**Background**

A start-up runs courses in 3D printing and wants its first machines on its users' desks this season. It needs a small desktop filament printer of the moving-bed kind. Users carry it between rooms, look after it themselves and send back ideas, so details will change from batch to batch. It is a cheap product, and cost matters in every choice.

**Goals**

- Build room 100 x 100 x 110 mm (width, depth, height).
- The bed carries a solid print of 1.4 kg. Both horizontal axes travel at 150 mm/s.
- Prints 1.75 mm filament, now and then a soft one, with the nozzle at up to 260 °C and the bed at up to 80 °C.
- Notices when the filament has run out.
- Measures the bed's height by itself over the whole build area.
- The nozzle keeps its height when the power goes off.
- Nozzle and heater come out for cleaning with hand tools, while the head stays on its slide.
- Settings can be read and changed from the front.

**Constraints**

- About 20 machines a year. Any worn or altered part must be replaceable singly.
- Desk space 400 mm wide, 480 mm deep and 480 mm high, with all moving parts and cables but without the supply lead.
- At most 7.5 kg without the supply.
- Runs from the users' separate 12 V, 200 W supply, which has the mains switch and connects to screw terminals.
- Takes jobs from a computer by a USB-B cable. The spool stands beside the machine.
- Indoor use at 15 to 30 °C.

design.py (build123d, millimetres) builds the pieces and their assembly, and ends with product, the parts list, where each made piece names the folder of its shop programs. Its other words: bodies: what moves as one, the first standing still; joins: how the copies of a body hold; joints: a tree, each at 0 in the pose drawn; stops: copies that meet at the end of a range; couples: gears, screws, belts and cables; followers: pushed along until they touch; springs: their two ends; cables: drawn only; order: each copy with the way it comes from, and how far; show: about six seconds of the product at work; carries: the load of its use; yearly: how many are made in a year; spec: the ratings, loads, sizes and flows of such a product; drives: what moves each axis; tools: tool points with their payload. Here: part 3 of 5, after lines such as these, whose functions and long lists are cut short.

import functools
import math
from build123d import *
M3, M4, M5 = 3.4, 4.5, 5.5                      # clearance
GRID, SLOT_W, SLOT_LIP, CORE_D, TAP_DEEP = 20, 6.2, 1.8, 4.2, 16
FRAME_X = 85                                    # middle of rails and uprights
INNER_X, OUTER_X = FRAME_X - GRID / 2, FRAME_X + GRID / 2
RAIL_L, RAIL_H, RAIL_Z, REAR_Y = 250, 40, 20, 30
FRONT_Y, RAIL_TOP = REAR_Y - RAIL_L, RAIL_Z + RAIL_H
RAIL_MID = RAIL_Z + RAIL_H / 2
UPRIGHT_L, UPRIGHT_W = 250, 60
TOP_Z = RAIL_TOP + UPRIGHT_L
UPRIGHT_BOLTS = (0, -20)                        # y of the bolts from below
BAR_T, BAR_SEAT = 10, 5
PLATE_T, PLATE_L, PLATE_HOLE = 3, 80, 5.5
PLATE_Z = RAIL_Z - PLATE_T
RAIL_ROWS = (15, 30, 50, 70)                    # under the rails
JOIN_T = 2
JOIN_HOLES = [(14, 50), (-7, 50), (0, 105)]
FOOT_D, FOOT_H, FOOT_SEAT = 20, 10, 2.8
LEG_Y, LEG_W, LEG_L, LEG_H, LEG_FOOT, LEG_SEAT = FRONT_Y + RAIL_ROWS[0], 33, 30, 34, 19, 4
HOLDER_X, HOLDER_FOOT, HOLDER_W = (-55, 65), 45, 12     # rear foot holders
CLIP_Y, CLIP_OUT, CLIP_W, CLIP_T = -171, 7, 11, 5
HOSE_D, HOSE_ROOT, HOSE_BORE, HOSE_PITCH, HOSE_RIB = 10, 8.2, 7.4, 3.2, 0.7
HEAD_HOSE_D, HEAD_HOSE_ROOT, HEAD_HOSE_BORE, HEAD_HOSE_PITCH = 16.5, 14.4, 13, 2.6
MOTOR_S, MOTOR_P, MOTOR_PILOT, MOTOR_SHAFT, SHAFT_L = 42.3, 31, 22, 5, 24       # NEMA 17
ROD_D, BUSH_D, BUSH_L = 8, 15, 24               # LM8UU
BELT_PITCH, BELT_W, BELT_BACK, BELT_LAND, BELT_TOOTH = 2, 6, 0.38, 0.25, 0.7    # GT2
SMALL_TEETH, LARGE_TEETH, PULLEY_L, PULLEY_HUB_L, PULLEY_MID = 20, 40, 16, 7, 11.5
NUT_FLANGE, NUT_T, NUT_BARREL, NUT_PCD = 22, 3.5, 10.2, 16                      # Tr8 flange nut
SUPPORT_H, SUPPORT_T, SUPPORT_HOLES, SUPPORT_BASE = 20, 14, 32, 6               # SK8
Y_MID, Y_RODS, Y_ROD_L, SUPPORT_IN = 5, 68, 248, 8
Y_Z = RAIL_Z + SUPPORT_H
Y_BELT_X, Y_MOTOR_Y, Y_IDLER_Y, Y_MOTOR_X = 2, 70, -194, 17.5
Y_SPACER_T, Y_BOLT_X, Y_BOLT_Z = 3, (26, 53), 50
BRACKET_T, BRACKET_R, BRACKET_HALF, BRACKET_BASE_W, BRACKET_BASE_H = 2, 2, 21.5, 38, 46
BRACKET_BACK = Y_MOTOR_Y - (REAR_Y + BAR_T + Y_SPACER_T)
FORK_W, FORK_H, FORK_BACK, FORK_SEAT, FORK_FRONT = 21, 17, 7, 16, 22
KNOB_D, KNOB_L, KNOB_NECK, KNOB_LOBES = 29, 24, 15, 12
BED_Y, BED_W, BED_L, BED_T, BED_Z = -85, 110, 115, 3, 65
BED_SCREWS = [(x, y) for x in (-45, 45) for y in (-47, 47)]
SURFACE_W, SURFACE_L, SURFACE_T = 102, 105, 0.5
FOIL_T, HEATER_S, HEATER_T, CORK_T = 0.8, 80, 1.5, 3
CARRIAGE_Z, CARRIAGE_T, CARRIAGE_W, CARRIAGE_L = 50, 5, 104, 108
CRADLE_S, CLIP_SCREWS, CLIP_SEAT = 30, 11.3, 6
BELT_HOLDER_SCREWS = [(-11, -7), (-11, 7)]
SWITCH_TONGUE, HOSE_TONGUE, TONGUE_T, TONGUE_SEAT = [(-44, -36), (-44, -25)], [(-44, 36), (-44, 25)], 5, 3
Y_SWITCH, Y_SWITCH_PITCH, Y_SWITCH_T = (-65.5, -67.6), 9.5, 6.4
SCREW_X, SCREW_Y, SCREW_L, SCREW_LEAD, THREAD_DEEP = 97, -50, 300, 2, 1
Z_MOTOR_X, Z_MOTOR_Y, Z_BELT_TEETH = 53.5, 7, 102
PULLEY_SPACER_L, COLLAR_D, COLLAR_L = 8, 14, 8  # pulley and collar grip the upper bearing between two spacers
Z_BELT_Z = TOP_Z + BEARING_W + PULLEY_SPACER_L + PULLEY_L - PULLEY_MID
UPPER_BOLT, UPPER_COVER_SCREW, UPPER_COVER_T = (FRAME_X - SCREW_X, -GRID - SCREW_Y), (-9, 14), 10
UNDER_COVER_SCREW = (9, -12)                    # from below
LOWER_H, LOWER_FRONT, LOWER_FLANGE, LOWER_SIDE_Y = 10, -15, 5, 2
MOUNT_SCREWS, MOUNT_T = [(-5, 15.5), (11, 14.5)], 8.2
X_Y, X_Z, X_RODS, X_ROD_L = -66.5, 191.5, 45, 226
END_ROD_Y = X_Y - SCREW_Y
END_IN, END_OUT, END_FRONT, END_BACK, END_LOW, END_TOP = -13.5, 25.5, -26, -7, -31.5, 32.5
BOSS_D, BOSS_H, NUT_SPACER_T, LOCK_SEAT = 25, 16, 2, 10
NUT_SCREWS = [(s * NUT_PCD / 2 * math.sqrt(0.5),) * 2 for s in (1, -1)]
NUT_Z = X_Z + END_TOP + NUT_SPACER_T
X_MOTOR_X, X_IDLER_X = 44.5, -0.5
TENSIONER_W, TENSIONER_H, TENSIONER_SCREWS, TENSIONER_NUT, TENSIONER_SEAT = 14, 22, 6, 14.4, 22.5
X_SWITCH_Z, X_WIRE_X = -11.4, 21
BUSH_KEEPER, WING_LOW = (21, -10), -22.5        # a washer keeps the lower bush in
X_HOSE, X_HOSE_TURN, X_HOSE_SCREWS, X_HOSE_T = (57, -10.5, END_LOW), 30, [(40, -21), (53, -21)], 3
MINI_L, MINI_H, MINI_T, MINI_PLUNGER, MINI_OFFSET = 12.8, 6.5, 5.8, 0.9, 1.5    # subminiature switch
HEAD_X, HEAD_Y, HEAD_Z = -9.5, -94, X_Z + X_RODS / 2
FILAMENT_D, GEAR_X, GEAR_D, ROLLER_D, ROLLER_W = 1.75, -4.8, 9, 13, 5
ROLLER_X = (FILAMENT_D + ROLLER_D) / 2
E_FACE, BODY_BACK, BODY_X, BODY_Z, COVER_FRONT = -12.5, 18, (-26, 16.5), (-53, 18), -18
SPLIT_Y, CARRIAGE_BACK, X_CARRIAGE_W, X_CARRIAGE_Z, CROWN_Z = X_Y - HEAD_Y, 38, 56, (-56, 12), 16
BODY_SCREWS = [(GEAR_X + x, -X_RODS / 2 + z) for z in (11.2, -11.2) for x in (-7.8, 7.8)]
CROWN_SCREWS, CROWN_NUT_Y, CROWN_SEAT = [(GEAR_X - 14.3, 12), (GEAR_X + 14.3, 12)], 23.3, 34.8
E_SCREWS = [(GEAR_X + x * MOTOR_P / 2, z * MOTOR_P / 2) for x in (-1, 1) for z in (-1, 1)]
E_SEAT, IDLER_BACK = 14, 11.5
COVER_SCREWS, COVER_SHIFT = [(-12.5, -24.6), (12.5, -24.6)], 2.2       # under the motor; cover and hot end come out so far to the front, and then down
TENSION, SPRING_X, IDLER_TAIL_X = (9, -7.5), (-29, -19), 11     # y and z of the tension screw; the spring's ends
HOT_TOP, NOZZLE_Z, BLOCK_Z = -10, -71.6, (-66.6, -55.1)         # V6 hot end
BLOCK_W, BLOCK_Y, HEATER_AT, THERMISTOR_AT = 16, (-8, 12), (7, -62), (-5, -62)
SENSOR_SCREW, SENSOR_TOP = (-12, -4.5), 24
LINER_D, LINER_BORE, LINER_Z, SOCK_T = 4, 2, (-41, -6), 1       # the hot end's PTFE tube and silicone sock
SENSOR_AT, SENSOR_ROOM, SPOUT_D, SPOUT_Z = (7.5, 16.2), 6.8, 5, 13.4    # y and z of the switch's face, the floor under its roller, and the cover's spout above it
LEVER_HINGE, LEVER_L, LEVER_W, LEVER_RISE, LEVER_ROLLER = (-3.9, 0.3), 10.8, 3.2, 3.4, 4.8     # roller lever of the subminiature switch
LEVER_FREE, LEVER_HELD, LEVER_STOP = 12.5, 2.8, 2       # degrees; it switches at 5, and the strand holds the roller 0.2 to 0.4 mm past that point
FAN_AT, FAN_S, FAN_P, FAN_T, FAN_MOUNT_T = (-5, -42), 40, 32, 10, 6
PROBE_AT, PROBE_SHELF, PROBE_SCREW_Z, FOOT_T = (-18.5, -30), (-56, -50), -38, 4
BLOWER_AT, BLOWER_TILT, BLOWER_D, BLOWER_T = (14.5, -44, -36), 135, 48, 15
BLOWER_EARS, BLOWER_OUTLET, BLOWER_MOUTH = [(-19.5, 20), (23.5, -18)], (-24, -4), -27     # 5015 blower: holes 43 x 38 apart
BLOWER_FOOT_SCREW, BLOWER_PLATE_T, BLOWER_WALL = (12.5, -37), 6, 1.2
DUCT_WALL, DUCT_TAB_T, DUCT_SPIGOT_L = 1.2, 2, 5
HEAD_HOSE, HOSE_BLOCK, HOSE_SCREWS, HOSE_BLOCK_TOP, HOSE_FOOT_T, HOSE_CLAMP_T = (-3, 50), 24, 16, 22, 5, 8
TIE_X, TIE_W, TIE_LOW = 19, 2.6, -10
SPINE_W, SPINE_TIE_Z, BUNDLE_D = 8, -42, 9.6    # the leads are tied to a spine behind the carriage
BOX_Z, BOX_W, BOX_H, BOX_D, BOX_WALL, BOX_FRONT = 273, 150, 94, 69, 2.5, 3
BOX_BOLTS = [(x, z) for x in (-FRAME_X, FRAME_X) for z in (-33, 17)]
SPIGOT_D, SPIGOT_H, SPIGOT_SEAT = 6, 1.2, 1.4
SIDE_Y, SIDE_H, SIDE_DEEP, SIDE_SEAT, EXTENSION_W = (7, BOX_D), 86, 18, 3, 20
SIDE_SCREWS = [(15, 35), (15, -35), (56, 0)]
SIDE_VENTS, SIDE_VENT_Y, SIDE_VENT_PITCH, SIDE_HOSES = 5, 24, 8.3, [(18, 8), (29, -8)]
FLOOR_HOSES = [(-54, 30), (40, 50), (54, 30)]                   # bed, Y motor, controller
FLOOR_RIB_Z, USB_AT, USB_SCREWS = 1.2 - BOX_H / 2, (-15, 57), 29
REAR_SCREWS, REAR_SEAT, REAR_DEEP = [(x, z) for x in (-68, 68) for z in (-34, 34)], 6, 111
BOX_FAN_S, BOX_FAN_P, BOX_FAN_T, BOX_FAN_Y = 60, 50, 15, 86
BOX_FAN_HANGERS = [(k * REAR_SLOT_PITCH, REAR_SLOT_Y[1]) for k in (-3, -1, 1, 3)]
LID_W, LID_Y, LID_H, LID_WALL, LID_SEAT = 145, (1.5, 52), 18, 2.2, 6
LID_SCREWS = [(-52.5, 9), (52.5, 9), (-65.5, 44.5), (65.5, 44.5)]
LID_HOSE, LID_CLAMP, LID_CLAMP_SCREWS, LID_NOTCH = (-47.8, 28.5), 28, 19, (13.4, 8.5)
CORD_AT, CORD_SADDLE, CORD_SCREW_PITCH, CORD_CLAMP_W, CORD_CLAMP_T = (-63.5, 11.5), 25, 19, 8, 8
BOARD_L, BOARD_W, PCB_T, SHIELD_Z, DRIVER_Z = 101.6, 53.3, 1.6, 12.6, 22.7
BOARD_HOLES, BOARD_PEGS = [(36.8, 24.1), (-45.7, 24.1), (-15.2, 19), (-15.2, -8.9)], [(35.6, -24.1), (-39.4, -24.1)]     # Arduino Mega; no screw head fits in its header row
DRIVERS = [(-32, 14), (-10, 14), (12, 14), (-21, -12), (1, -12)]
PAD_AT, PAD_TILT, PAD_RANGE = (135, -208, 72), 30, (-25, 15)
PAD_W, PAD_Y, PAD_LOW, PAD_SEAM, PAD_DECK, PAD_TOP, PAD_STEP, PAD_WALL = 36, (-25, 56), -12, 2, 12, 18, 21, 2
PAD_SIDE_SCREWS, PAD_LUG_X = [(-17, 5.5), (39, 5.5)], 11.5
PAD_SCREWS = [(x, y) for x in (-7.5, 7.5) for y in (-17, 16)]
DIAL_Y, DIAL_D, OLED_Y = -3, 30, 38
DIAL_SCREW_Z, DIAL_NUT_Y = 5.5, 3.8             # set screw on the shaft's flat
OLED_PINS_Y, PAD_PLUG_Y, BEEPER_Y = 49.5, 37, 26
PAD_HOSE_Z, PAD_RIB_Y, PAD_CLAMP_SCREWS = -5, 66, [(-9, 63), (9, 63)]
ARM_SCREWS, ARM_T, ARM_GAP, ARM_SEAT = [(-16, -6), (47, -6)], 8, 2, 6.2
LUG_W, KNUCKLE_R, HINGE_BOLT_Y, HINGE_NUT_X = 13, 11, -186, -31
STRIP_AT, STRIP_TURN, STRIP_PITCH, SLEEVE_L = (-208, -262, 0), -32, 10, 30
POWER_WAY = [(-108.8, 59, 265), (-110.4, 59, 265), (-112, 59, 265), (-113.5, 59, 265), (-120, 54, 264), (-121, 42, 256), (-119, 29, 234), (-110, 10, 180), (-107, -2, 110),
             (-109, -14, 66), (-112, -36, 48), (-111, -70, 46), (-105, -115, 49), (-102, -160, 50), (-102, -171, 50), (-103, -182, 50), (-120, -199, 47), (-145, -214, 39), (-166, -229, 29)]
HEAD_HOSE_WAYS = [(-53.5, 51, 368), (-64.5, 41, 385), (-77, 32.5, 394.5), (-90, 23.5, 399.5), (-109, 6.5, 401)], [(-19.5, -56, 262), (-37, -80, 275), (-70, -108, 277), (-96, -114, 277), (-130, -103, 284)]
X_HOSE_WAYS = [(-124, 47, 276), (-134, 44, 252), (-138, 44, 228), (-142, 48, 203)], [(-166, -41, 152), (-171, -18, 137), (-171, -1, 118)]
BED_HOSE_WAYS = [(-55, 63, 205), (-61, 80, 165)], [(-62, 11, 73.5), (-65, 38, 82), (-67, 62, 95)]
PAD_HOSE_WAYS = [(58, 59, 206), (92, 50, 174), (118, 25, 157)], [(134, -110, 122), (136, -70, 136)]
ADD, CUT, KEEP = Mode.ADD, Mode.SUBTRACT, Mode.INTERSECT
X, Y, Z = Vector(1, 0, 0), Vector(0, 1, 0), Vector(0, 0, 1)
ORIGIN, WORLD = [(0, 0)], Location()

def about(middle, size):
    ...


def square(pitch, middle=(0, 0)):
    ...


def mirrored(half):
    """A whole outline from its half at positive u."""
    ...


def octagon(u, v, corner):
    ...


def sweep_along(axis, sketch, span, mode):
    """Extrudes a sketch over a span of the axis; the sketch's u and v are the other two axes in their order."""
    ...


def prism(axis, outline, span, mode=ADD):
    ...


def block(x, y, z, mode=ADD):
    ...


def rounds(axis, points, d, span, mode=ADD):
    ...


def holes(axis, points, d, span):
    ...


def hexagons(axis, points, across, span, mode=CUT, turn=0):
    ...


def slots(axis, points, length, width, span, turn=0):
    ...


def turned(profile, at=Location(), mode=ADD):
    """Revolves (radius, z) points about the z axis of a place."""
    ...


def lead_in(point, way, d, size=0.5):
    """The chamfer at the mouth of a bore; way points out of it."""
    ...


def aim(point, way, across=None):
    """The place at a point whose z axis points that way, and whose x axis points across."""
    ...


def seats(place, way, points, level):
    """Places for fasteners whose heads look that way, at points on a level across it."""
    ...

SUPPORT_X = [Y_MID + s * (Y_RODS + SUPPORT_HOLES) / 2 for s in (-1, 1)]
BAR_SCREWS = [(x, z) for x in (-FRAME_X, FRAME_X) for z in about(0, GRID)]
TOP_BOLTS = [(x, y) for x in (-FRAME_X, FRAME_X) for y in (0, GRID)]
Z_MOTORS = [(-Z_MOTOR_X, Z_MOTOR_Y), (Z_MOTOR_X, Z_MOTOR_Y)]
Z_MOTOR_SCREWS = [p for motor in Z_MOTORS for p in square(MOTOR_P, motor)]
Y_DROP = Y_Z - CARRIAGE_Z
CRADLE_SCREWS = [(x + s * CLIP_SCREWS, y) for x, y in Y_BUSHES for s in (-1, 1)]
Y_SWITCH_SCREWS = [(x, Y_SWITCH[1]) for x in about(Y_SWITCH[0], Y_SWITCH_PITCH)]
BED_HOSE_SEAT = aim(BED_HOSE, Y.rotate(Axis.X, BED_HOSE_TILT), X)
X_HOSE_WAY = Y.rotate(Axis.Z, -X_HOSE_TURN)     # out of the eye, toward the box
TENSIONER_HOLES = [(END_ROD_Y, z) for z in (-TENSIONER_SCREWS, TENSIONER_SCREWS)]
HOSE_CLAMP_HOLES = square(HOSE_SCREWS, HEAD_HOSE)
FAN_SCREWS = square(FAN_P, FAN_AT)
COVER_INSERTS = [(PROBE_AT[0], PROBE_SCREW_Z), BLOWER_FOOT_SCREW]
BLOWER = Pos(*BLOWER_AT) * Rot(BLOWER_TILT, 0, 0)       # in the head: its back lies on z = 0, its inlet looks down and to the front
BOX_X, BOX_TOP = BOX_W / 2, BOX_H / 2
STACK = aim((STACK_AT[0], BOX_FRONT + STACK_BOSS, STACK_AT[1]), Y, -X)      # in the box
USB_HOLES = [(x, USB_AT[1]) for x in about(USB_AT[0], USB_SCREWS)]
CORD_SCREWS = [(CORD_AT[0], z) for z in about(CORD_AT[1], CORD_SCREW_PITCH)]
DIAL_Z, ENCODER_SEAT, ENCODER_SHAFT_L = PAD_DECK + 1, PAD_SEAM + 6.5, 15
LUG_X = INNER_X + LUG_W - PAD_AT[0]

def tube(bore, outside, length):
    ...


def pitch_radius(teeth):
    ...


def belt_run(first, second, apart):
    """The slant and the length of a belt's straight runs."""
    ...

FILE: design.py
def timing_belt(first, second, apart):
    """A GT2 belt round two pulleys, at the origin and at x = apart; an open belt's ends meet inside its holder."""
    r1, r2, (slant, run) = pitch_radius(first), pitch_radius(second), belt_run(first, second, apart)
    wrap = r2 * (math.pi - 2 * slant)
    length = 2 * run + wrap + r1 * (math.pi + 2 * slant)
    teeth = round(length / BELT_PITCH)

    def point(s, h):
        s %= length
        if s < run:
            return (r1 + h) * math.sin(slant) + s * math.cos(slant), (r1 + h) * math.cos(slant) - s * math.sin(slant)
        if s < run + wrap:
            t = math.pi / 2 - slant - (s - run) / r2
            return apart + (r2 + h) * math.cos(t), (r2 + h) * math.sin(t)
        if (s := s - run - wrap) < run:
            return apart + (r2 + h) * math.sin(slant) - s * math.cos(slant), -(r2 + h) * math.cos(slant) - s * math.sin(slant)
        t = slant - math.pi / 2 - (s - run) / r1
        return (r1 + h) * math.cos(t), (r1 + h) * math.sin(t)

    tooth = ((-0.66, -BELT_LAND), (-0.32, -BELT_LAND - BELT_TOOTH), (0.32, -BELT_LAND - BELT_TOOTH), (0.66, -BELT_LAND))
    a, b = point(0, BELT_BACK), point(run, BELT_BACK)
    with BuildPart() as belt:
        with BuildLine() as back:
            Line(a, b)
            ThreePointArc(b, (apart + r2 + BELT_BACK, 0), (b[0], -b[1]))
            Line((b[0], -b[1]), (a[0], -a[1]))
            ThreePointArc((a[0], -a[1]), (-r1 - BELT_BACK, 0), a)
        inside = Wire.make_polygon([point(k * length / teeth + u, h) for k in range(teeth) for u, h in tooth])
        extrude(Pos(0, 0, -BELT_W / 2) * Face(back.wire(), [inside]), amount=BELT_W, dir=Z)
    return belt.part


def make_ball_bush():
    r = BUSH_D / 2
    half = [(ROD_D / 2 + 0.02, 0.45), (6.1, 0.45), (6.1, 0), (r - 0.3, 0), (r, 0.3), (r, 3.25), (r - 0.35, 3.25), (r - 0.35, 4.35), (r, 4.35)]
    with BuildPart() as bush:
        turned([*((u, v - BUSH_L / 2) for u, v in half), *((u, BUSH_L / 2 - v) for u, v in reversed(half))])
    return bush.part


def make_rod_support():
    with BuildPart() as support:
        prism("y", mirrored([(21, 0), (21, SUPPORT_BASE), (9, SUPPORT_BASE), (9, 32.8)]), about(0, SUPPORT_T))
        holes("y", [(0, SUPPORT_H)], ROD_D, about(0, SUPPORT_T))
        block(about(0, 1.2), about(0, SUPPORT_T), (SUPPORT_H, 33), CUT)
        holes("x", [(0, 28.3)], 4, (-9, 9))
        holes("x", [(0, 28.3)], 7.2, (-9, -5))
        for x in about(0, SUPPORT_HOLES):
            holes("z", [(x, 0)], M5, (0, SUPPORT_BASE))
        turned([(0, 0), (4.48, 0), (0, -4.48)], Pos(SUPPORT_HOLES / 2, 0, SUPPORT_BASE), CUT)     # the builder countersinks the outer hole
    return support.part


def make_lead_screw():
    """Tr8 x 2, right-handed; the rolled thread's flanks are drawn round."""
    with BuildSketch() as section:
        with Locations((THREAD_DEEP / 2, 0)):
            Circle((ROD_D - THREAD_DEEP) / 2)
    low, flank, high = Solid.extrude_linear_with_rotation(section.sketch.face(), (0, 0, 0), Z * SCREW_LEAD, 360).faces().sort_by(Axis.Z)
    turns = [Pos(0, 0, z) * flank for z in range(0, SCREW_L, SCREW_LEAD)]
    return Part([Solid(Shell([low, *turns, Pos(0, 0, SCREW_L - SCREW_LEAD) * high]))])


def make_collar():
    with BuildPart() as collar:
        add(tube(ROD_D + 0.04, COLLAR_D, COLLAR_L))
        holes("x", [(0, COLLAR_L / 2)], 4, (0, COLLAR_D))
    return collar.part


def make_lead_nut():
    with BuildPart() as nut:
        rounds("z", ORIGIN, NUT_BARREL, (-10, NUT_T + 1.5))
        rounds("z", ORIGIN, NUT_FLANGE, (0, NUT_T))
        holes("z", ORIGIN, ROD_D + 0.1, (-10, NUT_T + 1.5))
        holes("z", square(2 * NUT_SCREWS[0][0]), 3.5, (0, NUT_T))
    return nut.part


def switch_case(length, high, thick, offset, pins):
    """A microswitch with its top face on y = 0 and its plunger on the y axis."""
    with BuildPart() as case:
        block(about(offset, length), (-high, 0), about(0, thick))
        holes("y", ORIGIN, 1.9, (-3.5, 0))
        for x in (-0.4 * length, 0, 0.4 * length):
            block(about(offset + x, 1.2), (-high - pins, -high), about(0, 0.5))
        pitch, down, d = (Y_SWITCH_PITCH, 7.3, 2.35) if length > MINI_L else (6.5, 5, 2)
        holes("z", [(x, -down) for x in about(offset, pitch)], d, about(0, thick))
    return case.part


def switch_plunger(proud):
    with BuildPart() as plunger:
        turned([(0, -2.2), (0.9, -2.2), (0.9, proud - 0.6), (0.6, proud - 0.15), (0.2, proud), (0, proud)], aim((0, 0, 0), Y))
    return plunger.part


def make_filament_switch():
    with BuildPart() as case:
        add(switch_case(MINI_L, MINI_H, MINI_T, MINI_OFFSET, 3.5))
        rounds("z", [LEVER_HINGE], 2.2, about(0, LEVER_W + 0.8))
        holes("z", [LEVER_HINGE], 2.3, about(0, LEVER_W + 0.1))
        holes("z", [LEVER_HINGE], 1.06, about(0, LEVER_W + 0.9))
    return case.part


def make_switch_lever():
    """Its origin is on its hinge; the roller and the plunger are drawn in one with it."""
    with BuildPart() as lever:
        rounds("z", ORIGIN, 1, about(0, LEVER_W + 0.8))
        block((0, LEVER_L + 1), about(0, 0.3), about(0, LEVER_W))
        for s in (-1, 1):
            block(about(LEVER_L, 2), (0, LEVER_RISE + 0.7), (s * (LEVER_W / 2 - 0.3), s * LEVER_W / 2))
        rounds("z", [(LEVER_L, LEVER_RISE)], LEVER_ROLLER, about(0, LEVER_W - 0.6))
        rounds("y", [(-LEVER_HINGE[0], 0)], 1.2, (-1.5, 0))
    return lever.part


def make_filament():
    """The last length of the strand from the spool, cut square."""
    with BuildPart() as strand:
        rounds("z", ORIGIN, FILAMENT_D, (NOZZLE_Z + 8, SENSOR_TOP + 8))
    return strand.part


def make_magnet_foil():
    with BuildPart() as foil:
        add(slab(SURFACE_W, SURFACE_L, FOIL_T))
        holes("z", BED_SCREWS, 8, (0, FOIL_T))
    return foil.part


def make_drive_gear():
    root = -GEAR_X - FILAMENT_D / 2
    with BuildPart() as gear:
        turned([(2.5, -8.5), (GEAR_D / 2, -8.5), (GEAR_D / 2, -1.4), (root, -0.5), (root, 0.5), (GEAR_D / 2, 1.4), (GEAR_D / 2, 2.5), (2.5, 2.5)])     # hobbed groove
        holes("x", [(0, -5.5)], 3, (0, GEAR_D))
    return gear.part


def make_hot_end_sink():
    top, bore = HOT_TOP, LINER_D / 2 + 0.1
    fins = [p for k in range(11) for z in [top - 16.7 - 2.5 * k] for p in ((4.6, z), (11.15, z), (11.15, z - 1), (4.6, z - 1))]
    with BuildPart() as sink:
        turned([(bore, top), (8, top), (8, top - 3.7), (6, top - 3.7), (6, top - 9.7), (8, top - 9.7), (8, top - 12.7), (4.6, top - 12.7), *fins[:-1], (3.5, top - 42.7), (3.5, top - 28), (bore, top - 28)])
    return sink.part


def make_heat_break():
    with BuildPart() as pipe:
        turned([(1, HOT_TOP - 28), (3.5, HOT_TOP - 28), (3.5, HOT_TOP - 42.7), (1.4, HOT_TOP - 42.7), (1.4, BLOCK_Z[1]), (3, BLOCK_Z[1]), (3, BLOCK_Z[1] - 5), (1, BLOCK_Z[1] - 5)])
        holes("z", ORIGIN, LINER_D + 0.1, (LINER_Z[0], HOT_TOP))
    return pipe.part


def make_liner():
    with BuildPart() as liner:
        rounds("z", ORIGIN, LINER_D, LINER_Z)
        holes("z", ORIGIN, LINER_BORE, LINER_Z)
        lead_in((0, 0, LINER_Z[1]), Z, LINER_BORE, 0.3)
    return liner.part

def make_sock():
    with BuildPart() as sock:
        prism("z", octagon(about(0, BLOCK_W + 2 * SOCK_T), (BLOCK_Y[0] - SOCK_T, BLOCK_Y[1] + SOCK_T), 0.6), (BLOCK_Z[0] - SOCK_T, BLOCK_Z[1]))
        block(about(0, BLOCK_W), BLOCK_Y, BLOCK_Z, CUT)
        holes("z", ORIGIN, 8.4, (NOZZLE_Z, BLOCK_Z[0]))
        for (y, z), wide, span in ((HEATER_AT, 6.4, about(0, 2 * BLOCK_W)), (THERMISTOR_AT, 3.4, (-BLOCK_W, 0))):
            block(span, about(y, wide), (z - wide / 2, BLOCK_Z[1]), CUT)
    return sock.part


def make_heater_block():
    with BuildPart() as heater:
        block(about(0, BLOCK_W), BLOCK_Y, BLOCK_Z)
        holes("z", ORIGIN, 6, BLOCK_Z)
        holes("x", [HEATER_AT], 6, about(0, BLOCK_W))
        holes("x", [THERMISTOR_AT], 3, about(0, BLOCK_W))
    return heater.part


def make_nozzle():
    with BuildPart() as nozzle:
        turned([(0, NOZZLE_Z), (0.5, NOZZLE_Z), (2.2, NOZZLE_Z + 2), (3, NOZZLE_Z + 2), (3, BLOCK_Z[1] - 5), (0, BLOCK_Z[1] - 5)])
        hexagons("z", ORIGIN, 7, (NOZZLE_Z + 2, BLOCK_Z[0]), ADD)
        turned([(0, NOZZLE_Z), (0.2, NOZZLE_Z), (0.2, NOZZLE_Z + 0.6), (1, NOZZLE_Z + 2), (1, BLOCK_Z[1]), (0, BLOCK_Z[1])], mode=CUT)
    return nozzle.part


def pin(d, length):
    with BuildPart() as rod:
        rounds("z", ORIGIN, d, (0, length))
    return rod.part


def slab(wide, long, thick):
    with BuildPart() as sheet:
        block(about(0, wide), about(0, long), (0, thick))
    return sheet.part


def fan_frame(size, pitch, thick):
    with BuildPart() as frame:
        block(about(0, size), about(0, size), (0, thick))
        fillet(frame.edges().filter_by(Axis.Z), 3)
        holes("z", ORIGIN, size - 2.6, (0, thick))
        rounds("z", ORIGIN, size / 2, (0, 2))
        with Locations((0, 0, 0.75)):
            with PolarLocations(size * 0.36, 4):
                Box(size * 0.26, 2, 1.5)
        rounds("z", ORIGIN, 3, (0, thick - 3))
        holes("z", square(pitch), 3.5, (0, thick))
    return frame.part


def fan_rotor(size, thick):
    with BuildPart() as rotor:
        rounds("z", ORIGIN, size / 2, (2.3, thick - 0.5))
        with PolarLocations(size * 0.33, 7):
            with Locations(Location((0, 0, thick / 2 + 0.9), (32, 0, 0))):
                Box(size * 0.3, size * 0.25, 0.8)
        rounds("z", ORIGIN, size - 4, (2.3, thick - 0.5), KEEP)
        holes("z", ORIGIN, 3.06, (2.3, thick - 2.9))
    return rotor.part


def make_blower_case():
    """Its scroll is drawn round."""
    with BuildPart() as case:
        rounds("z", ORIGIN, BLOWER_D, (0, BLOWER_T))
        add(Pos(0, 0, BLOWER_T / 2) * tube(BLOWER_D - 0.6, BLOWER_D + 1, 0.4), mode=CUT)      # the seam between its halves
        block(BLOWER_OUTLET, (BLOWER_MOUTH, 0), (0, BLOWER_T))
        for x, y in BLOWER_EARS:
            rounds("z", [(x, y), (0.88 * x, 0.88 * y)], 7, (0, BLOWER_T))
        holes("z", ORIGIN, BLOWER_D - 2 * BLOWER_WALL, (BLOWER_WALL, BLOWER_T - BLOWER_WALL))
        block((BLOWER_OUTLET[0] + BLOWER_WALL, BLOWER_OUTLET[1] - BLOWER_WALL), (BLOWER_MOUTH, 0), (BLOWER_WALL, BLOWER_T - BLOWER_WALL), CUT)
        holes("z", ORIGIN, 32, (BLOWER_WALL, BLOWER_T))
        holes("z", BLOWER_EARS, 4.3, (0, BLOWER_T))
        rounds("z", ORIGIN, 3, (0, 9))
    return case.part


def make_blower_wheel():
    with BuildPart() as wheel:
        rounds("z", ORIGIN, 40, (1.5, 2.5))
        rounds("z", ORIGIN, 21, (1.5, 12))
        with PolarLocations(17, 18):
            with Locations(Location((0, 0, 7.5), (0, 0, 25))):
                Box(5, 0.8, 11)
        holes("z", ORIGIN, 3.06, (1.5, 9.1))
    return wheel.part


def make_cable_tie():
    y, z = (BODY_BACK, CARRIAGE_BACK), (TIE_LOW - 0.1, X_CARRIAGE_Z[1])
    with BuildPart() as tie:
        block(about(TIE_X, TIE_W), (y[0] - 1, y[1] + 1), (z[0] - 1, z[1] + 1))
        block(about(TIE_X, TIE_W), y, z, CUT)
        block(about(TIE_X, 4.4), about(SPLIT_Y + 2, 4.4), (z[1], z[1] + 3.6))
        prism("z", [(TIE_X, SPLIT_Y), (TIE_X + 4, SPLIT_Y - 9), (TIE_X + 6.4, SPLIT_Y - 8), (TIE_X + 2, SPLIT_Y + 1)], (z[1] + 2.4, z[1] + 3.4))
    return tie.part


BUNDLE_AT = (GEAR_X, CARRIAGE_BACK + HOSE_FOOT_T + BUNDLE_D / 2)


def make_lead_tie():
    (x, y), back = BUNDLE_AT, CARRIAGE_BACK + 1.5
    span = about(SPINE_TIE_Z, TIE_W)
    with BuildPart() as tie:
        for thick, mode in ((1, ADD), (0, CUT)):
            spine, leads = SPINE_W / 2 + thick, BUNDLE_D / 2 + thick
            prism("z", [(x + u, v) for u, v in mirrored([(spine, back - thick), (spine, y - BUNDLE_D / 2), (leads, y)])], span, mode)
            rounds("z", [BUNDLE_AT], 2 * leads, span, mode)
        block(about(x, 4.4), (y + BUNDLE_D / 2 + 0.5, y + BUNDLE_D / 2 + 4), about(SPINE_TIE_Z, 4.4))
    return tie.part


def make_processor_board():
    with BuildPart() as board:
        block(about(0, BOARD_L), about(0, BOARD_W), (0, PCB_T))
        holes("z", BOARD_HOLES + BOARD_PEGS, 3.2, (0, PCB_T))
    return board.part


PIN_PITCH, PIN_S, PIN_L = 2.54, 0.64, 6
HEADERS = [(20.57, -24.13, 10, 1), (-3.81, -24.13, 8, 1), (-26.67, -24.13, 8, 1), (13.97, 24.13, 8, 1), (-8.89, 24.13, 8, 1), (-31.75, 24.13, 8, 1),
           (-44.45, -2.54, 2, 18)]                                             # Arduino Mega: x, y, and the pins along each
USB_MOUTH = (57, -11, 7.2)
DRIVER_ROWS = [(0, -6.35, 8, 1), (0, 6.35, 8, 1)]


def pins(rows, level, mode=ADD):
    with BuildSketch() as sketch:
        for x, y, *counts in rows:
            with Locations((x, y)), GridLocations(PIN_PITCH, PIN_PITCH, *counts):
                Rectangle(PIN_S, PIN_S - 0.04 * (mode == CUT))                     # a socket grips its pin
    sweep_along("z", sketch.sketch, (level - PIN_L, level), mode)


def plug_in_board(wide, long, rows):
    with BuildPart() as board:
        block(about(0, wide), about(0, long), (0, PCB_T))
        pins(rows, 0)
    return board.part


def make_processor_parts():
    with BuildPart() as parts:
        for x, y, along, across in HEADERS:
            block(about(x, along * PIN_PITCH), about(y, across * PIN_PITCH), (PCB_T, SHIELD_Z))
        pins(HEADERS, SHIELD_Z, CUT)
        block(about(0, 14), about(0, 14), (PCB_T, PCB_T + 1.2))                # ATmega2560
        block((41, USB_MOUTH[0]), about(USB_MOUTH[1], 12), (PCB_T, SHIELD_Z - 0.5))
        block((USB_MOUTH[0] - 9, USB_MOUTH[0]), about(USB_MOUTH[1], 7.96), about(USB_MOUTH[2], 7.2), CUT)     # USB-B
        block((39, 53), (14, 22), (PCB_T, SHIELD_Z - 0.5))
    return parts.part


def make_usb_plug():
    u, v, w = USB_MOUTH
    with BuildPart() as plug:
        block((u - 8.5, u), about(v, 8), about(w, 7.2))
        block((u, u + 14), about(v, 12), about(w, 9.6))
    return plug.part


def make_usb_socket():
    with BuildPart() as socket:
        prism("z", octagon(about(0, USB_SCREWS + 9), about(0, 11), 3), (0, 7))
        block(about(0, 17), about(0, 15), (0, 22))
        block(about(0, 8.4), about(0, 7.7), (0, 9), CUT)                       # USB-B
        holes("z", mirrored([(USB_SCREWS / 2, 0)]), 3, (0, 7))
    return socket.part


def make_shield_parts():
    top = SHIELD_Z + PCB_T
    with BuildPart() as parts:
        for x, y in DRIVERS:
            for _, v, count, _ in DRIVER_ROWS:
                block(about(x, count * PIN_PITCH), about(y + v, PIN_PITCH), (top, DRIVER_Z))
            block(about(x, 10), about(y + 10.5, 2.6), (top, top + 10))         # motor plug
        pins([(x, y + v, *counts) for x, y in DRIVERS for _, v, *counts in DRIVER_ROWS], DRIVER_Z, CUT)
        for y in (-22, -11, 0):
            block((26, 30.5), about(y, 10), (top, top + 17))                   # heater and fan switches
        block((-49, -44), (-26, 26), (top, top + 9))                           # sensors and controller
    return parts.part


POWER_POLES, OUTPUT_POLES = [7.4 + 2 * PIN_PITCH * k for k in range(4)], [-26.7 + 2 * PIN_PITCH * k for k in range(6)]
D10, D9, D8 = OUTPUT_POLES[:2], OUTPUT_POLES[2:4], OUTPUT_POLES[4:]     # RAMPS 1.4: plus and switched pole of each output; D8 lies next to the supply's plug


def make_shield_terminals():
    top = SHIELD_Z + PCB_T
    with BuildPart() as terminals:
        block((40, 50), (4, 26), (top, top + 12))
        block((42, 50), (-29, 1), (top, top + 10))
        holes("x", [(v, top + 4) for v in POWER_POLES + OUTPUT_POLES], 3, (45, 50))
    return terminals.part


def make_driver_sink():
    with BuildPart() as sink:
        block(about(0, 9), about(0, 9), (0, 6))
        for x in (-3, -1, 1, 3):
            block(about(x, 1), about(0, 9), (2, 6), CUT)
    return sink.part


def make_encoder_body():
    with BuildPart() as body:
        block(about(0, 12), about(0, 13.2), (PAD_SEAM, ENCODER_SEAT))
        rounds("z", ORIGIN, 7, (ENCODER_SEAT, ENCODER_SEAT + 5))
        holes("z", ORIGIN, 5.06, (ENCODER_SEAT - 2.5, ENCODER_SEAT + 5))
    return body.part


def make_encoder_shaft():
    end = ENCODER_SEAT + ENCODER_SHAFT_L
    with BuildPart() as shaft:
        rounds("z", ORIGIN, 5, (ENCODER_SEAT - 2.4, ENCODER_SEAT + 6))
        rounds("z", ORIGIN, 6, (ENCODER_SEAT + 5.55, end))
        block(about(0, 6), (1.5, 3), (end - 7, end), CUT)
    return shaft.part


def make_oled():
    with BuildPart() as oled:
        block(about(0, 27), about(OLED_Y, 27), (PAD_SEAM + 11, PAD_SEAM + 12.2))
        block(about(0, 26.7), about(OLED_Y, 19.3), (PAD_SEAM + 12.2, PAD_TOP - PAD_WALL - 0.2))
        block(about(0, 10.2), about(OLED_PINS_Y, 2.5), (PAD_SEAM, PAD_SEAM + 11))
    return oled.part


STRIP_POLES = [(k - 1.5) * STRIP_PITCH for k in range(4)]
STRIP_SCREWS = [(x, y) for x in STRIP_POLES for y in (-5, 5)]


def make_terminal_strip():
    with BuildPart() as strip:
        block(about(0, 3.6 * STRIP_PITCH), about(0, 6), (0, 3))
        for x in STRIP_POLES:
            block(about(x, STRIP_PITCH - 2), about(0, 20), (0, 8))
        rounds("z", STRIP_SCREWS, 7, (0, 15))
        holes("z", STRIP_SCREWS, 4.8, (10, 15))
        holes("z", STRIP_SCREWS, 3, (4, 10))
        holes("y", [(x, 4) for x in STRIP_POLES], 5.4, about(0, 16))
        holes("y", [(x, 4) for x in STRIP_POLES], 4, about(0, 20))
    return strip.part


def make_terminal_tubes():
    with BuildPart() as tubes:
        rounds("y", [(x, 4) for x in STRIP_POLES], 5.4, about(0, 16))
        holes("y", [(x, 4) for x in STRIP_POLES], 3.4, about(0, 16))
        holes("z", STRIP_SCREWS, 3, (4, 7))
    return tubes.part


def make_terminal_screws():
    with BuildPart() as screws:
        rounds("z", STRIP_SCREWS, 3, (5.4, 10))
        rounds("z", STRIP_SCREWS, 4.8, (10, 12))
        slots("z", STRIP_SCREWS, 4.7, 0.8, (11.2, 12))
    return screws.part


def stations(points, step):
    """Untwisted planes across the smooth way through some points, about a step apart."""
    way, side, planes = Edge.make_spline([Vector(p) for p in points]), Y + X * 0.3, []
    count = round(way.length / step)
    for k in range(count + 1):
        heading = way.tangent_at(k / count)
        side -= heading * side.dot(heading)
        planes.append(Plane(way.position_at(k / count), side, heading))
    return planes


def hose(points, outside=(HOSE_ROOT, HOSE_D, HOSE_D), bore=HOSE_BORE, pitch=HOSE_PITCH):
    """A hose along its way; the outside diameters come round once in each pitch. Its slit lies shut."""
    planes = stations(points, pitch / len(outside))
    rings = [Edge.make_circle(outside[k % len(outside)] / 2, plane) for k, plane in enumerate(planes)]
    rings += [Edge.make_circle(bore / 2, plane) for plane in (planes[-1], *planes[-3:1:-len(outside)], planes[0])]
    return Part([Solid(Shell([Face.make_surface_from_curves(a, b) for a, b in zip(rings, [*rings[1:], rings[0]])]))])


def head_hose(points):
    return hose(points, (HEAD_HOSE_ROOT, HEAD_HOSE_D, HEAD_HOSE_D), HEAD_HOSE_BORE, HEAD_HOSE_PITCH)


def make_hose_sleeve():
    with BuildPart() as sleeve:
        turned([(HOSE_D / 2, -3), (HOSE_D / 2 + 0.5, -3), (HOSE_D / 2 + 0.5, SLEEVE_L - 10), (HOSE_BORE / 2 + 0.5, SLEEVE_L - 3), (HOSE_BORE / 2, SLEEVE_L - 3), (HOSE_D / 2, SLEEVE_L - 10)])
    return sleeve.part


# ---------------------------------------------------------------- places
SIDES = (-1, 1)                                 # left, right
FLAT_X = aim((0, 0, 0), X, Y)                   # a sheet's x and y along the product's y and z
BED = Pos(Y_MID, BED_Y, CARRIAGE_Z)
HEAD = Pos(HEAD_X, HEAD_Y, HEAD_Z)
BOX = Pos(0, REAR_Y, BOX_Z)
LID = BOX * Pos(0, 0, BOX_TOP)
PAD = Pos(*PAD_AT) * Rot(PAD_TILT, 0, 0)
FORK = Pos(Y_BELT_X, Y_IDLER_Y, Y_Z)
STRIP = Pos(*STRIP_AT) * Rot(0, 0, STRIP_TURN)
BOARDS = BOX * STACK
HEAD_FAN = HEAD * aim((BODY_X[0] - FAN_MOUNT_T, *FAN_AT), -X)
BOX_FAN = BOX * aim((0, BOX_FAN_Y - BOX_FAN_T, 0), Y)
LEGS = [Pos(-OUTER_X, LEG_Y, FOOT_H) * Rot(0, 0, 180), Pos(OUTER_X, LEG_Y, FOOT_H)]
FEET = [*(leg * Pos(LEG_FOOT, 0) for leg in LEGS), *(Pos(x, HOLDER_FOOT, FOOT_H) for x in HOLDER_X)]
SUPPORTS = [Pos(x, y, RAIL_Z) * Rot(0, 0, 90 - 90 * s) for y in (FRONT_Y + SUPPORT_IN, REAR_Y - SUPPORT_IN) for s, x in zip(SIDES, about(Y_MID, Y_RODS))]
BEARING_Z = (RAIL_TOP + LOWER_H, TOP_Z)


def at_screw(side, x=0, y=0, z=0):
    """A point measured from a lead screw, x outward."""
    return Vector(side * (SCREW_X + x), SCREW_Y + y, z)


COLLARS = [Pos(at_screw(s, z=TOP_Z - UPPER_COVER_T - COLLAR_L)) for s in SIDES]
NUTS_AT = [Pos(at_screw(s, z=NUT_Z)) * Rot(0, 0, 45 - 45 * s) for s in SIDES]

# Belts: the place of each, and the distance between its pulleys. A pulley's grooves stand where the belt's teeth are.
Y_BELT, Y_APART = aim((Y_BELT_X, Y_MOTOR_Y, Y_Z), -X, -Y), Y_MOTOR_Y - Y_IDLER_Y
X_BELT, X_APART = aim((-SCREW_X - X_MOTOR_X, X_Y, X_Z), -Y, X), 2 * SCREW_X + X_MOTOR_X + X_IDLER_X
Z_BELTS = [aim((s * Z_MOTOR_X, Z_MOTOR_Y, Z_BELT_Z), Z, (s * (SCREW_X - Z_MOTOR_X), SCREW_Y - Z_MOTOR_Y, 0)) for s in SIDES]
Z_APART = math.hypot(SCREW_X - Z_MOTOR_X, SCREW_Y - Z_MOTOR_Y)
Z_SLANT, Z_RUN = belt_run(SMALL_TEETH, LARGE_TEETH, Z_APART)
Z_TURN = 90 - math.degrees(Z_SLANT)
HUB = Pos(0, 0, -PULLEY_MID)
SMALL_PULLEYS = [Y_BELT * HUB, X_BELT * HUB, *(belt * Rot(0, 0, Z_TURN) * HUB for belt in Z_BELTS)]
LARGE_PULLEYS = [belt * Pos(Z_APART, 0) * Rot(0, 0, Z_TURN + math.degrees(Z_RUN / pitch_radius(LARGE_TEETH))) * Rot(180, 0, 0) * HUB for belt in Z_BELTS]
IDLERS = [Y_BELT * Pos(Y_APART, 0), X_BELT * Pos(X_APART, 0)]

# Motors, in the order Y, X, extruder; then the two on Z
MOTORS = [aim((Y_MOTOR_X, Y_MOTOR_Y, Y_Z), -X, Y), aim(at_screw(-1, X_MOTOR_X, END_FRONT, X_Z), Y, -X), HEAD * aim((GEAR_X, E_FACE, 0), Y, -Z)]
ROTORS = [MOTORS[0] * Rot(0, 0, 180), MOTORS[1] * Rot(0, 0, 180), MOTORS[2]]
Z_MOTORS_AT = [Pos(x, y, TOP_Z) * Rot(0, 0, -90 * s) for s, (x, y) in zip(SIDES, Z_MOTORS)]
Z_ROTORS = [belt * Rot(0, 0, Z_TURN) * Pos(0, 0, TOP_Z - Z_BELT_Z) for belt in Z_BELTS]
GEAR = MOTORS[2] * Pos(0, 0, -E_FACE)
ROLLER = HEAD * aim((ROLLER_X, -ROLLER_W / 2, 0), Y)
Y_SWITCH_AT = BED * Pos(Y_SWITCH[0] + 2.5, Y_SWITCH[1] - 7.3, CARRIAGE_T - Y_SWITCH_T / 2) * Rot(0, 0, 180)
X_SWITCH_AT = Pos(at_screw(-1, END_IN, END_ROD_Y - MINI_OFFSET, X_Z + X_SWITCH_Z)) * Rot(0, 0, -90)
FILAMENT_SWITCH_AT = HEAD * aim((0, *SENSOR_AT), -X, -Z)      # its hinge is uppermost, so that a new strand swings the roller aside
LEVER = FILAMENT_SWITCH_AT * Pos(*LEVER_HINGE) * Rot(0, 0, LEVER_HELD)
DIAL = PAD * Pos(0, DIAL_Y) * Rot(0, 0, 30)
X_END = Pos(at_screw(-1, z=X_Z))
DRIVERS_AT = [BOARDS * Pos(x, y, DRIVER_Z) for x, y in DRIVERS]


def lifted(places, by):
    return [p * Pos(0, 0, by) for p in places]


PLATE_SEATS = seats(WORLD, -Z, [(s * FRAME_X, y) for s in SIDES for y in (FRONT_Y + RAIL_ROWS[-1], REAR_Y - RAIL_ROWS[-1], REAR_Y - RAIL_ROWS[0])], RAIL_Z)
JOIN_SEATS = [p for s in SIDES for p in seats(WORLD, X * -s, JOIN_HOLES, s * INNER_X)]
LEG_SEATS = seats(WORLD, -Z, [(s * FRAME_X, LEG_Y) for s in SIDES], RAIL_Z)
CLIP_SEATS = seats(WORLD, -X, [(CLIP_Y, RAIL_Z + GRID / 2)], -OUTER_X)
LOWER_SEATS = seats(WORLD, -Y, [(s * FRAME_X, RAIL_TOP + LOWER_H / 2) for s in SIDES], -UPRIGHT_W / 2)
FLANGE_SEATS = [aim((s * OUTER_X, SCREW_Y + LOWER_SIDE_Y, RAIL_TOP - GRID / 2), X * s) for s in SIDES]
HINGE_SEATS = seats(WORLD, Z, [(FRAME_X, HINGE_BOLT_Y)], RAIL_TOP)
BOX_SEATS = seats(BOX, Y, BOX_BOLTS, 0)
IN_SLOTS = PLATE_SEATS + JOIN_SEATS + LEG_SEATS + CLIP_SEATS + LOWER_SEATS + FLANGE_SEATS + HINGE_SEATS + BOX_SEATS
SLOT_NUTS = [aim(p.position, Plane(p).z_dir, Z if p.position.Z > RAIL_TOP + 1 else Y) * Pos(0, 0, -SLOT_LIP) for p in IN_SLOTS]
TOP_SEATS = seats(WORLD, Z, TOP_BOLTS, TOP_Z + BAR_T)
HOLDER_SEATS = seats(WORLD, Z, [(x, 0) for x in HOLDER_X], RAIL_Z)
Z_MOTOR_SEATS = seats(WORLD, Z, Z_MOTOR_SCREWS, TOP_Z + BAR_T)
KNOB = aim((Y_BELT_X, FRONT_Y - BAR_T, Y_Z), -Y)
EAR_SEATS = seats(HEAD * BLOWER, Z, BLOWER_EARS, BLOWER_T)
SUPPORT_HOLES_AT = [(x, y) for x in SUPPORT_X for y in (FRONT_Y + SUPPORT_IN, REAR_Y - SUPPORT_IN)]
X_HOSE_SEATS = [aim(at_screw(-1, *p, X_Z + WING_LOW), -Z) for p in X_HOSE_SCREWS]
PROBE = HEAD * Pos(*PROBE_AT, 0)
HOSE_END = stations(POWER_WAY, HOSE_PITCH)[-1]


def hose_end(rib, straight, points, pitch=HOSE_PITCH):
    """A hose's way from one pitch behind the rib that holds it, straight through its seat, and on through the points."""
    return [*((rib * Pos(0, 0, k * pitch / 2)).position for k in range(-2, math.ceil(2 * straight / pitch) + 1)), *points]


def floor_rib(number):
    return BOX * aim((*FLOOR_HOSES[number], FLOOR_RIB_Z), -Z)


X_EYE = X_END * aim((-X_HOSE[0], *X_HOSE[1:]), (-X_HOSE_WAY.X, X_HOSE_WAY.Y, 0), Z)
COVER_RIB = BOX * aim((1 - BOX_X - EXTENSION_W - SIDE_DEEP, *SIDE_HOSES[0]), -X)
# name: the body of the far end, and the ways of both ends
HOSES = {
    "Head hose": ("head", hose_end(LID * Pos(*LID_HOSE, LID_H + HOSE_CLAMP_T / 2), 4, HEAD_HOSE_WAYS[0], HEAD_HOSE_PITCH),
                  hose_end(HEAD * Pos(*HEAD_HOSE, HOSE_BLOCK_TOP + HOSE_CLAMP_T / 2), 4, HEAD_HOSE_WAYS[1], HEAD_HOSE_PITCH)),
    "X motor hose": ("gantry", hose_end(COVER_RIB, 1, X_HOSE_WAYS[0]), hose_end(X_EYE, 4, X_HOSE_WAYS[1])),
    "Bed hose": ("bed", hose_end(floor_rib(0), 3, BED_HOSE_WAYS[0]), hose_end(BED * Pos(0, 0, CARRIAGE_T) * BED_HOSE_SEAT, 9, BED_HOSE_WAYS[1])),
    "Controller hose": ("controller", hose_end(floor_rib(2), 3, PAD_HOSE_WAYS[0]), hose_end(PAD * aim((0, PAD_RIB_Y, PAD_HOSE_Z), Y), 8, PAD_HOSE_WAYS[1])),
}


def both_sides(points, z, way=Z):
    return [aim(at_screw(s, *p, z), way) for s in SIDES for p in points]


# name: standard, body, places
FIXINGS = {
    "Plate screw": ("ISO7380 M5x8", "frame", lifted(PLATE_SEATS, PLATE_T)),
    "Upright bolt": ("ISO4762 M5x55", "frame", seats(WORLD, -Z, [(s * FRAME_X, y) for s in SIDES for y in UPRIGHT_BOLTS], PLATE_Z)),
    "Joining screw": ("ISO7380 M5x8", "frame", lifted(JOIN_SEATS, JOIN_T + 1)),
    "Leg screw": ("ISO7380 M5x12", "frame", lifted(LEG_SEATS, PLATE_T + LEG_SEAT)),
    "Foot screw": ("ISO7045 M4x8", "frame", [foot * aim((0, 0, -FOOT_SEAT), -Z) for foot in FEET]),
    "Foot insert": ("INSERT M4x6", "frame", [foot * aim((0, 0, 0), -Z) for foot in FEET]),
    "Holder bolt": ("ISO4017 M5x20", "frame", seats(WORLD, -Z, [(x, 0) for x in HOLDER_X], FOOT_H)),
    "Holder nut": ("ISO4032 M5", "frame", lifted(HOLDER_SEATS, 1)),
    "Clip screw": ("ISO7380 M5x10", "frame", lifted(CLIP_SEATS, CLIP_T)),
    "Front bar screw": ("ISO4762 M5x16", "frame", seats(Pos(0, FRONT_Y, RAIL_MID), -Y, BAR_SCREWS, -BAR_SEAT)),
    "Rear bar screw": ("ISO4762 M5x16", "frame", seats(Pos(0, REAR_Y, RAIL_MID), Y, BAR_SCREWS, BAR_SEAT)),
    "Support screw": ("ISO10642 M4x16", "frame", seats(WORLD, Z, SUPPORT_HOLES_AT, RAIL_Z + SUPPORT_BASE)),
    "Support nut": ("ISO10511 M4", "frame", [p * Rot(0, 0, 30) for p in seats(WORLD, -Z, SUPPORT_HOLES_AT, PLATE_Z)]),
    "Y motor washer": ("ISO7089 M3", "frame", seats(MOTORS[0], Z, square(MOTOR_P), BRACKET_T)),
    "Y motor screw": ("ISO4762 M3x6", "frame", seats(MOTORS[0], Z, square(MOTOR_P), BRACKET_T + 0.5)),
    "Y bracket bolt": ("ISO7380 M4x25", "frame", seats(WORLD, Y, [(x, Y_BOLT_Z) for x in Y_BOLT_X], Y_MOTOR_Y - BRACKET_BACK + BRACKET_T)),
    "Y bracket nut": ("ISO10511 M4", "frame", seats(WORLD, -Y, [(x, Y_BOLT_Z) for x in Y_BOLT_X], REAR_Y)),
    "Y idler bolt": ("ISO4017 M5x30", "frame", seats(FORK, -X, ORIGIN, -FORK_W / 2 - 1)),
    "Y idler washer": ("ISO7089 M5", "frame", [FORK * aim((s * FORK_W / 2, 0, 0), X * s) for s in SIDES]),
    "Y idler nut": ("ISO10511 M5", "frame", seats(FORK, X, ORIGIN, FORK_W / 2 + 1)),
    "Belt stud": ("ISO4017 M5x70", "frame", [FORK * aim((0, -FORK_SEAT, 0), Y, Z)]),
    "Knob nut": ("ISO4032 M5", "frame", [KNOB * Pos(0, 0, KNOB_L - 3 + 4.7 * k) * Rot(0, 0, 20 * k) for k in range(3)]),
    "Lower bracket bolt": ("ISO7380 M5x40", "frame", lifted(LOWER_SEATS, -UPRIGHT_W / 2 - SCREW_Y - LOWER_FRONT)),
    "Lower bracket screw": ("ISO7380 M5x10", "frame", lifted(FLANGE_SEATS, LOWER_FLANGE)),
    "Mount screw": ("ISO4762 M3x12", "frame", both_sides(MOUNT_SCREWS, RAIL_TOP + LOWER_H + MOUNT_T)),
    "Upper bracket screw": ("ISO4762 M5x16", "frame", both_sides([UPPER_BOLT], TOP_Z + BAR_SEAT)),
    "Upper cover screw": ("ISO4762 M3x8", "frame", both_sides([UPPER_COVER_SCREW], TOP_Z + 3)),
    "Under cover screw": ("ISO4762 M3x14", "frame", both_sides([UNDER_COVER_SCREW], TOP_Z - UPPER_COVER_T, -Z)),
    "Top bolt": ("ISO4017 M5x25", "frame", lifted(TOP_SEATS, 1)),
    "Z motor washer": ("ISO7089 M3", "frame", Z_MOTOR_SEATS),
    "Z motor screw": ("ISO4762 M3x14", "frame", lifted(Z_MOTOR_SEATS, 0.5)),
    "Box bolt": ("ISO7380 M5x8", "frame", lifted(BOX_SEATS, BOX_FRONT)),
    "Board screw": ("ISO7380 M3x6", "frame", seats(BOARDS, Z, BOARD_HOLES, PCB_T)),
    "Cord clamp screw": ("ISO7380 M3x12", "frame", seats(BOX, Y, CORD_SCREWS, CORD_SADDLE + CORD_CLAMP_T)),
    "USB socket screw": ("ISO7380 M3x8", "frame", seats(BOX, -Z, USB_HOLES, -BOX_TOP)),
    "Left cover screw": ("ISO4762 M3x30", "frame", seats(BOX, -X, SIDE_SCREWS, -BOX_X - EXTENSION_W - SIDE_SEAT)),
    "Right cover screw": ("ISO4762 M3x8", "frame", seats(BOX, X, SIDE_SCREWS, BOX_X + SIDE_SEAT)),
    "Rear cover screw": ("ISO4762 M3x12", "frame", seats(BOX, Y, REAR_SCREWS, BOX_D + REAR_SEAT)),
    "Fan hanger screw": ("ISO4762 M3x8", "frame", seats(BOX, Z, BOX_FAN_HANGERS, BOX_TOP)),
    "Box fan screw": ("ISO4762 M3x20", "frame", seats(BOX_FAN, -Z, square(BOX_FAN_P), 0)),
    "Lid screw": ("ISO4762 M3x12", "frame", seats(LID, Z, LID_SCREWS, LID_SEAT)),
    "Lid clamp screw": ("ISO4762 M3x12", "frame", seats(LID, Z, square(LID_CLAMP_SCREWS, LID_HOSE), LID_H + HOSE_CLAMP_T)),
    "Hinge screw": ("ISO4762 M5x8", "frame", lifted(HINGE_SEATS, 3)),
    "Bush clip screw": ("ISO4762 M3x10", "bed", seats(BED, -Z, CRADLE_SCREWS, Y_DROP - CLIP_SEAT)),
    "Belt holder screw": ("ISO7380 M3x10", "bed", seats(BED, Z, BELT_HOLDER_SCREWS, CARRIAGE_T)),
    "Tongue screw": ("ISO7380 M3x8", "bed", seats(BED, Z, SWITCH_TONGUE + HOSE_TONGUE, CARRIAGE_T + TONGUE_SEAT)),
    "Y switch washer": ("ISO7089 M2", "bed", seats(BED, Z, Y_SWITCH_SCREWS, CARRIAGE_T + TONGUE_T)),
    "Y switch screw": ("ISO4762 M2x16", "bed", seats(BED, Z, Y_SWITCH_SCREWS, CARRIAGE_T + TONGUE_T + 0.3)),
    "Y switch nut": ("ISO10511 M2", "bed", seats(BED, -Z, Y_SWITCH_SCREWS, CARRIAGE_T - Y_SWITCH_T)),
    "Bed screw": ("ISO10642 M3x20", "bed", seats(BED, Z, BED_SCREWS, BED_Z + BED_T - CARRIAGE_Z - 0.05)),
    "Lead nut screw": ("ISO4762 M3x20", "gantry", both_sides(NUT_SCREWS, NUT_Z + NUT_T)),
    "Lead nut lock": ("ISO10511 M3", "gantry", [aim(at_screw(s, *p, X_Z + END_TOP - LOCK_SEAT), -Z) * Rot(0, 0, -15 * s) for s in SIDES for p in NUT_SCREWS]),
    "Bush washer": ("ISO7089 M3", "gantry", both_sides([BUSH_KEEPER], X_Z + END_LOW, -Z)),
    "Bush screw": ("TAPPING 2.9x9.5", "gantry", both_sides([BUSH_KEEPER], X_Z + END_LOW - 0.5, -Z)),
    "X hose screw": ("ISO7380 M3x8", "gantry", lifted(X_HOSE_SEATS, X_HOSE_T)),
    "X motor screw": ("ISO4762 M3x16", "gantry", seats(MOTORS[1], Z, square(MOTOR_P), 12.5)),

    "Tensioner screw": ("ISO4762 M3x14", "gantry", seats(Pos(at_screw(1, z=X_Z)), X, TENSIONER_HOLES, TENSIONER_SEAT)),
    "Tensioner nut": ("ISO10511 M3", "gantry", [aim(at_screw(1, TENSIONER_NUT, y, X_Z + z), -X, Z) for y, z in TENSIONER_HOLES]),
    "X idler pin": ("ISO2338 5x14", "gantry", [IDLERS[1] * Pos(0, 0, -TENSIONER_W / 2)]),
    "Crown screw": ("ISO4762 M3x12", "head", seats(HEAD, Y, CROWN_SCREWS, CROWN_SEAT)),
    "Crown nut": ("ISO4032 M3", "head", [HEAD * aim((x, CROWN_NUT_Y, z), Y, Z) for x, z in CROWN_SCREWS]),
    "Upper body screw": ("ISO4762 M3x30", "head", seats(HEAD, Y, BODY_SCREWS[:2], CARRIAGE_BACK + HOSE_FOOT_T)),
    "Lower body screw": ("ISO4762 M3x25", "head", seats(HEAD, Y, BODY_SCREWS[2:], CARRIAGE_BACK)),
    "Cover screw": ("ISO4762 M3x35", "head", seats(HEAD, -Y, COVER_SCREWS[:1], COVER_FRONT)),
    "Blower foot screw": ("ISO4762 M3x40", "head", seats(HEAD, -Y, COVER_SCREWS[1:], COVER_FRONT - FOOT_T - 1)),
    "Extruder motor screw": ("ISO4762 M3x30", "head", seats(HEAD, Y, E_SCREWS, E_SEAT)),
    "Sensor cover screw": ("ISO4762 M3x8", "head", seats(HEAD, Z, [SENSOR_SCREW], SENSOR_TOP - 2)),
    "Upper fan screw": ("ISO7380 M3x20", "head", seats(HEAD, -X, FAN_SCREWS[1::2], BODY_X[0] - FAN_MOUNT_T - FAN_T)),
    "Lower fan screw": ("ISO7380 M3x14", "head", seats(HEAD, -X, FAN_SCREWS[0::2], BODY_X[0] - FAN_MOUNT_T - FAN_T)),
    "Adapter screw": ("ISO4762 M3x8", "head", seats(HEAD, -Y, COVER_INSERTS, COVER_FRONT - FOOT_T)),
    "Probe nut": ("ISO4035 M8x1", "head", [PROBE * aim((0, 0, z), way, Y) for z, way in zip(PROBE_SHELF, (-Z, Z))]),
    "Blower washer": ("ISO7089 M3", "head", EAR_SEATS[:1]),
    "Blower screw": ("ISO7380 M3x20", "head", [EAR_SEATS[0] * Pos(0, 0, 0.5), EAR_SEATS[1] * Pos(0, 0, DUCT_TAB_T)]),
    "Hose clamp screw": ("ISO7045 M3x12", "head", seats(HEAD, Z, HOSE_CLAMP_HOLES, HOSE_BLOCK_TOP + HOSE_CLAMP_T)),
    "Tension screw": ("ISO4762 M3x50", "idler", seats(HEAD, -X, [TENSION], SPRING_X[0])),
    "Roller pin": ("ISO2338 4x20", "idler", seats(HEAD, Y, [(ROLLER_X, 0)], -9.5)),
    "Controller board screw": ("ISO7380 M3x6", "controller", seats(PAD, Z, PAD_SCREWS, PAD_SEAM)),
    "Controller screw": ("TAPPING 2.2x9.5", "controller", [p for s in SIDES for p in seats(PAD, X * s, PAD_SIDE_SCREWS, s * PAD_W / 2)]),
    "Controller clamp screw": ("ISO4762 M3x10", "controller", seats(PAD, Z, PAD_CLAMP_SCREWS, PAD_HOSE_Z + 5.5)),
    "Dial nut": ("ISO4032 M3", "dial", [DIAL * aim((0, DIAL_NUT_Y, DIAL_Z + DIAL_SCREW_Z), Y, Z)]),
    "Dial screw": ("ISO4026 M3x8", "dial", seats(DIAL, Y, [(0, DIAL_Z + DIAL_SCREW_Z)], 1.5 + 8)),
    "Arm screw": ("ISO4762 M3x10", "controller", seats(PAD, -X, ARM_SCREWS, -PAD_W / 2 - ARM_SEAT)),
    "Pivot washer": ("ISO7089 M4", "controller", seats(PAD, -X, ORIGIN, LUG_X - LUG_W)),
    "Pivot screw": ("ISO7380 M4x35", "controller", seats(PAD, -X, ORIGIN, LUG_X - LUG_W - 0.8)),
    "Pivot nut": ("ISO10511 M4", "controller", seats(PAD, X, ORIGIN, HINGE_NUT_X)),
}
LARGE_WASHERS = lifted(JOIN_SEATS, JOIN_T) + HOLDER_SEATS + TOP_SEATS

# M3 heat-set inserts, by the printed piece that holds them
INSERTS = {
    "Bed carriage-1": seats(BED, -Z, CRADLE_SCREWS, Y_DROP) + seats(BED, Z, BED_SCREWS + SWITCH_TONGUE + HOSE_TONGUE, CARRIAGE_T),
    "Y belt holder-1": seats(BED, Z, BELT_HOLDER_SCREWS, 0),
    "Lower Z bracket left-1": both_sides(MOUNT_SCREWS, RAIL_TOP + LOWER_H)[:2],
    "Lower Z bracket right-1": both_sides(MOUNT_SCREWS, RAIL_TOP + LOWER_H)[2:],
    "Upper Z cover left-1": both_sides([UPPER_COVER_SCREW], TOP_Z)[:1],
    "Upper Z cover right-1": both_sides([UPPER_COVER_SCREW], TOP_Z)[1:],
    "Upper Z bracket left-1": both_sides([UNDER_COVER_SCREW], TOP_Z, -Z)[:1],
    "Upper Z bracket right-1": both_sides([UNDER_COVER_SCREW], TOP_Z, -Z)[1:],
    "X motor end-1": X_HOSE_SEATS,
    "Extruder body-1": seats(HEAD, Y, BODY_SCREWS + COVER_SCREWS, BODY_BACK) + seats(HEAD, Z, [SENSOR_SCREW], BODY_Z[1]) + seats(HEAD, -X, [FAN_SCREWS[3]], BODY_X[0]),
    "Extruder cover-1": seats(HEAD, -Y, COVER_INSERTS, COVER_FRONT) + seats(HEAD, -X, [FAN_SCREWS[1]], BODY_X[0]),
    "Extruder idler-1": seats(HEAD, X, [TENSION], 21),
    "Fan mount-1": seats(HEAD, -X, FAN_SCREWS[0::2], BODY_X[0] - FAN_MOUNT_T),
    "Blower mount-1": seats(HEAD * BLOWER, Z, BLOWER_EARS, 0),
    "Head hose holder-1": seats(HEAD, Z, HOSE_CLAMP_HOLES, HOSE_BLOCK_TOP),
    "Box base-1": seats(BOARDS, Z, BOARD_HOLES, 0) + seats(BOX, Y, CORD_SCREWS, CORD_SADDLE) + seats(BOX, Z, LID_SCREWS, BOX_TOP - SPIGOT_SEAT) + seats(BOX, Y, REAR_SCREWS, BOX_D - SPIGOT_SEAT)
                  + [p for s in SIDES for p in seats(BOX, X * s, SIDE_SCREWS, s * (BOX_X - SPIGOT_SEAT))],
    "Box fan holder-1": seats(BOX, -Y, square(BOX_FAN_P), BOX_FAN_Y) + seats(BOX, Z, BOX_FAN_HANGERS, BOX_TOP - BOX_WALL),
    "Box lid-1": seats(LID, Z, square(LID_CLAMP_SCREWS, LID_HOSE), LID_H),
    "Controller base-1": seats(PAD, -X, ARM_SCREWS, -PAD_W / 2) + seats(PAD, Z, PAD_CLAMP_SCREWS, PAD_HOSE_Z) + seats(PAD, Z, PAD_SCREWS, PAD_SEAM - PCB_T),
}
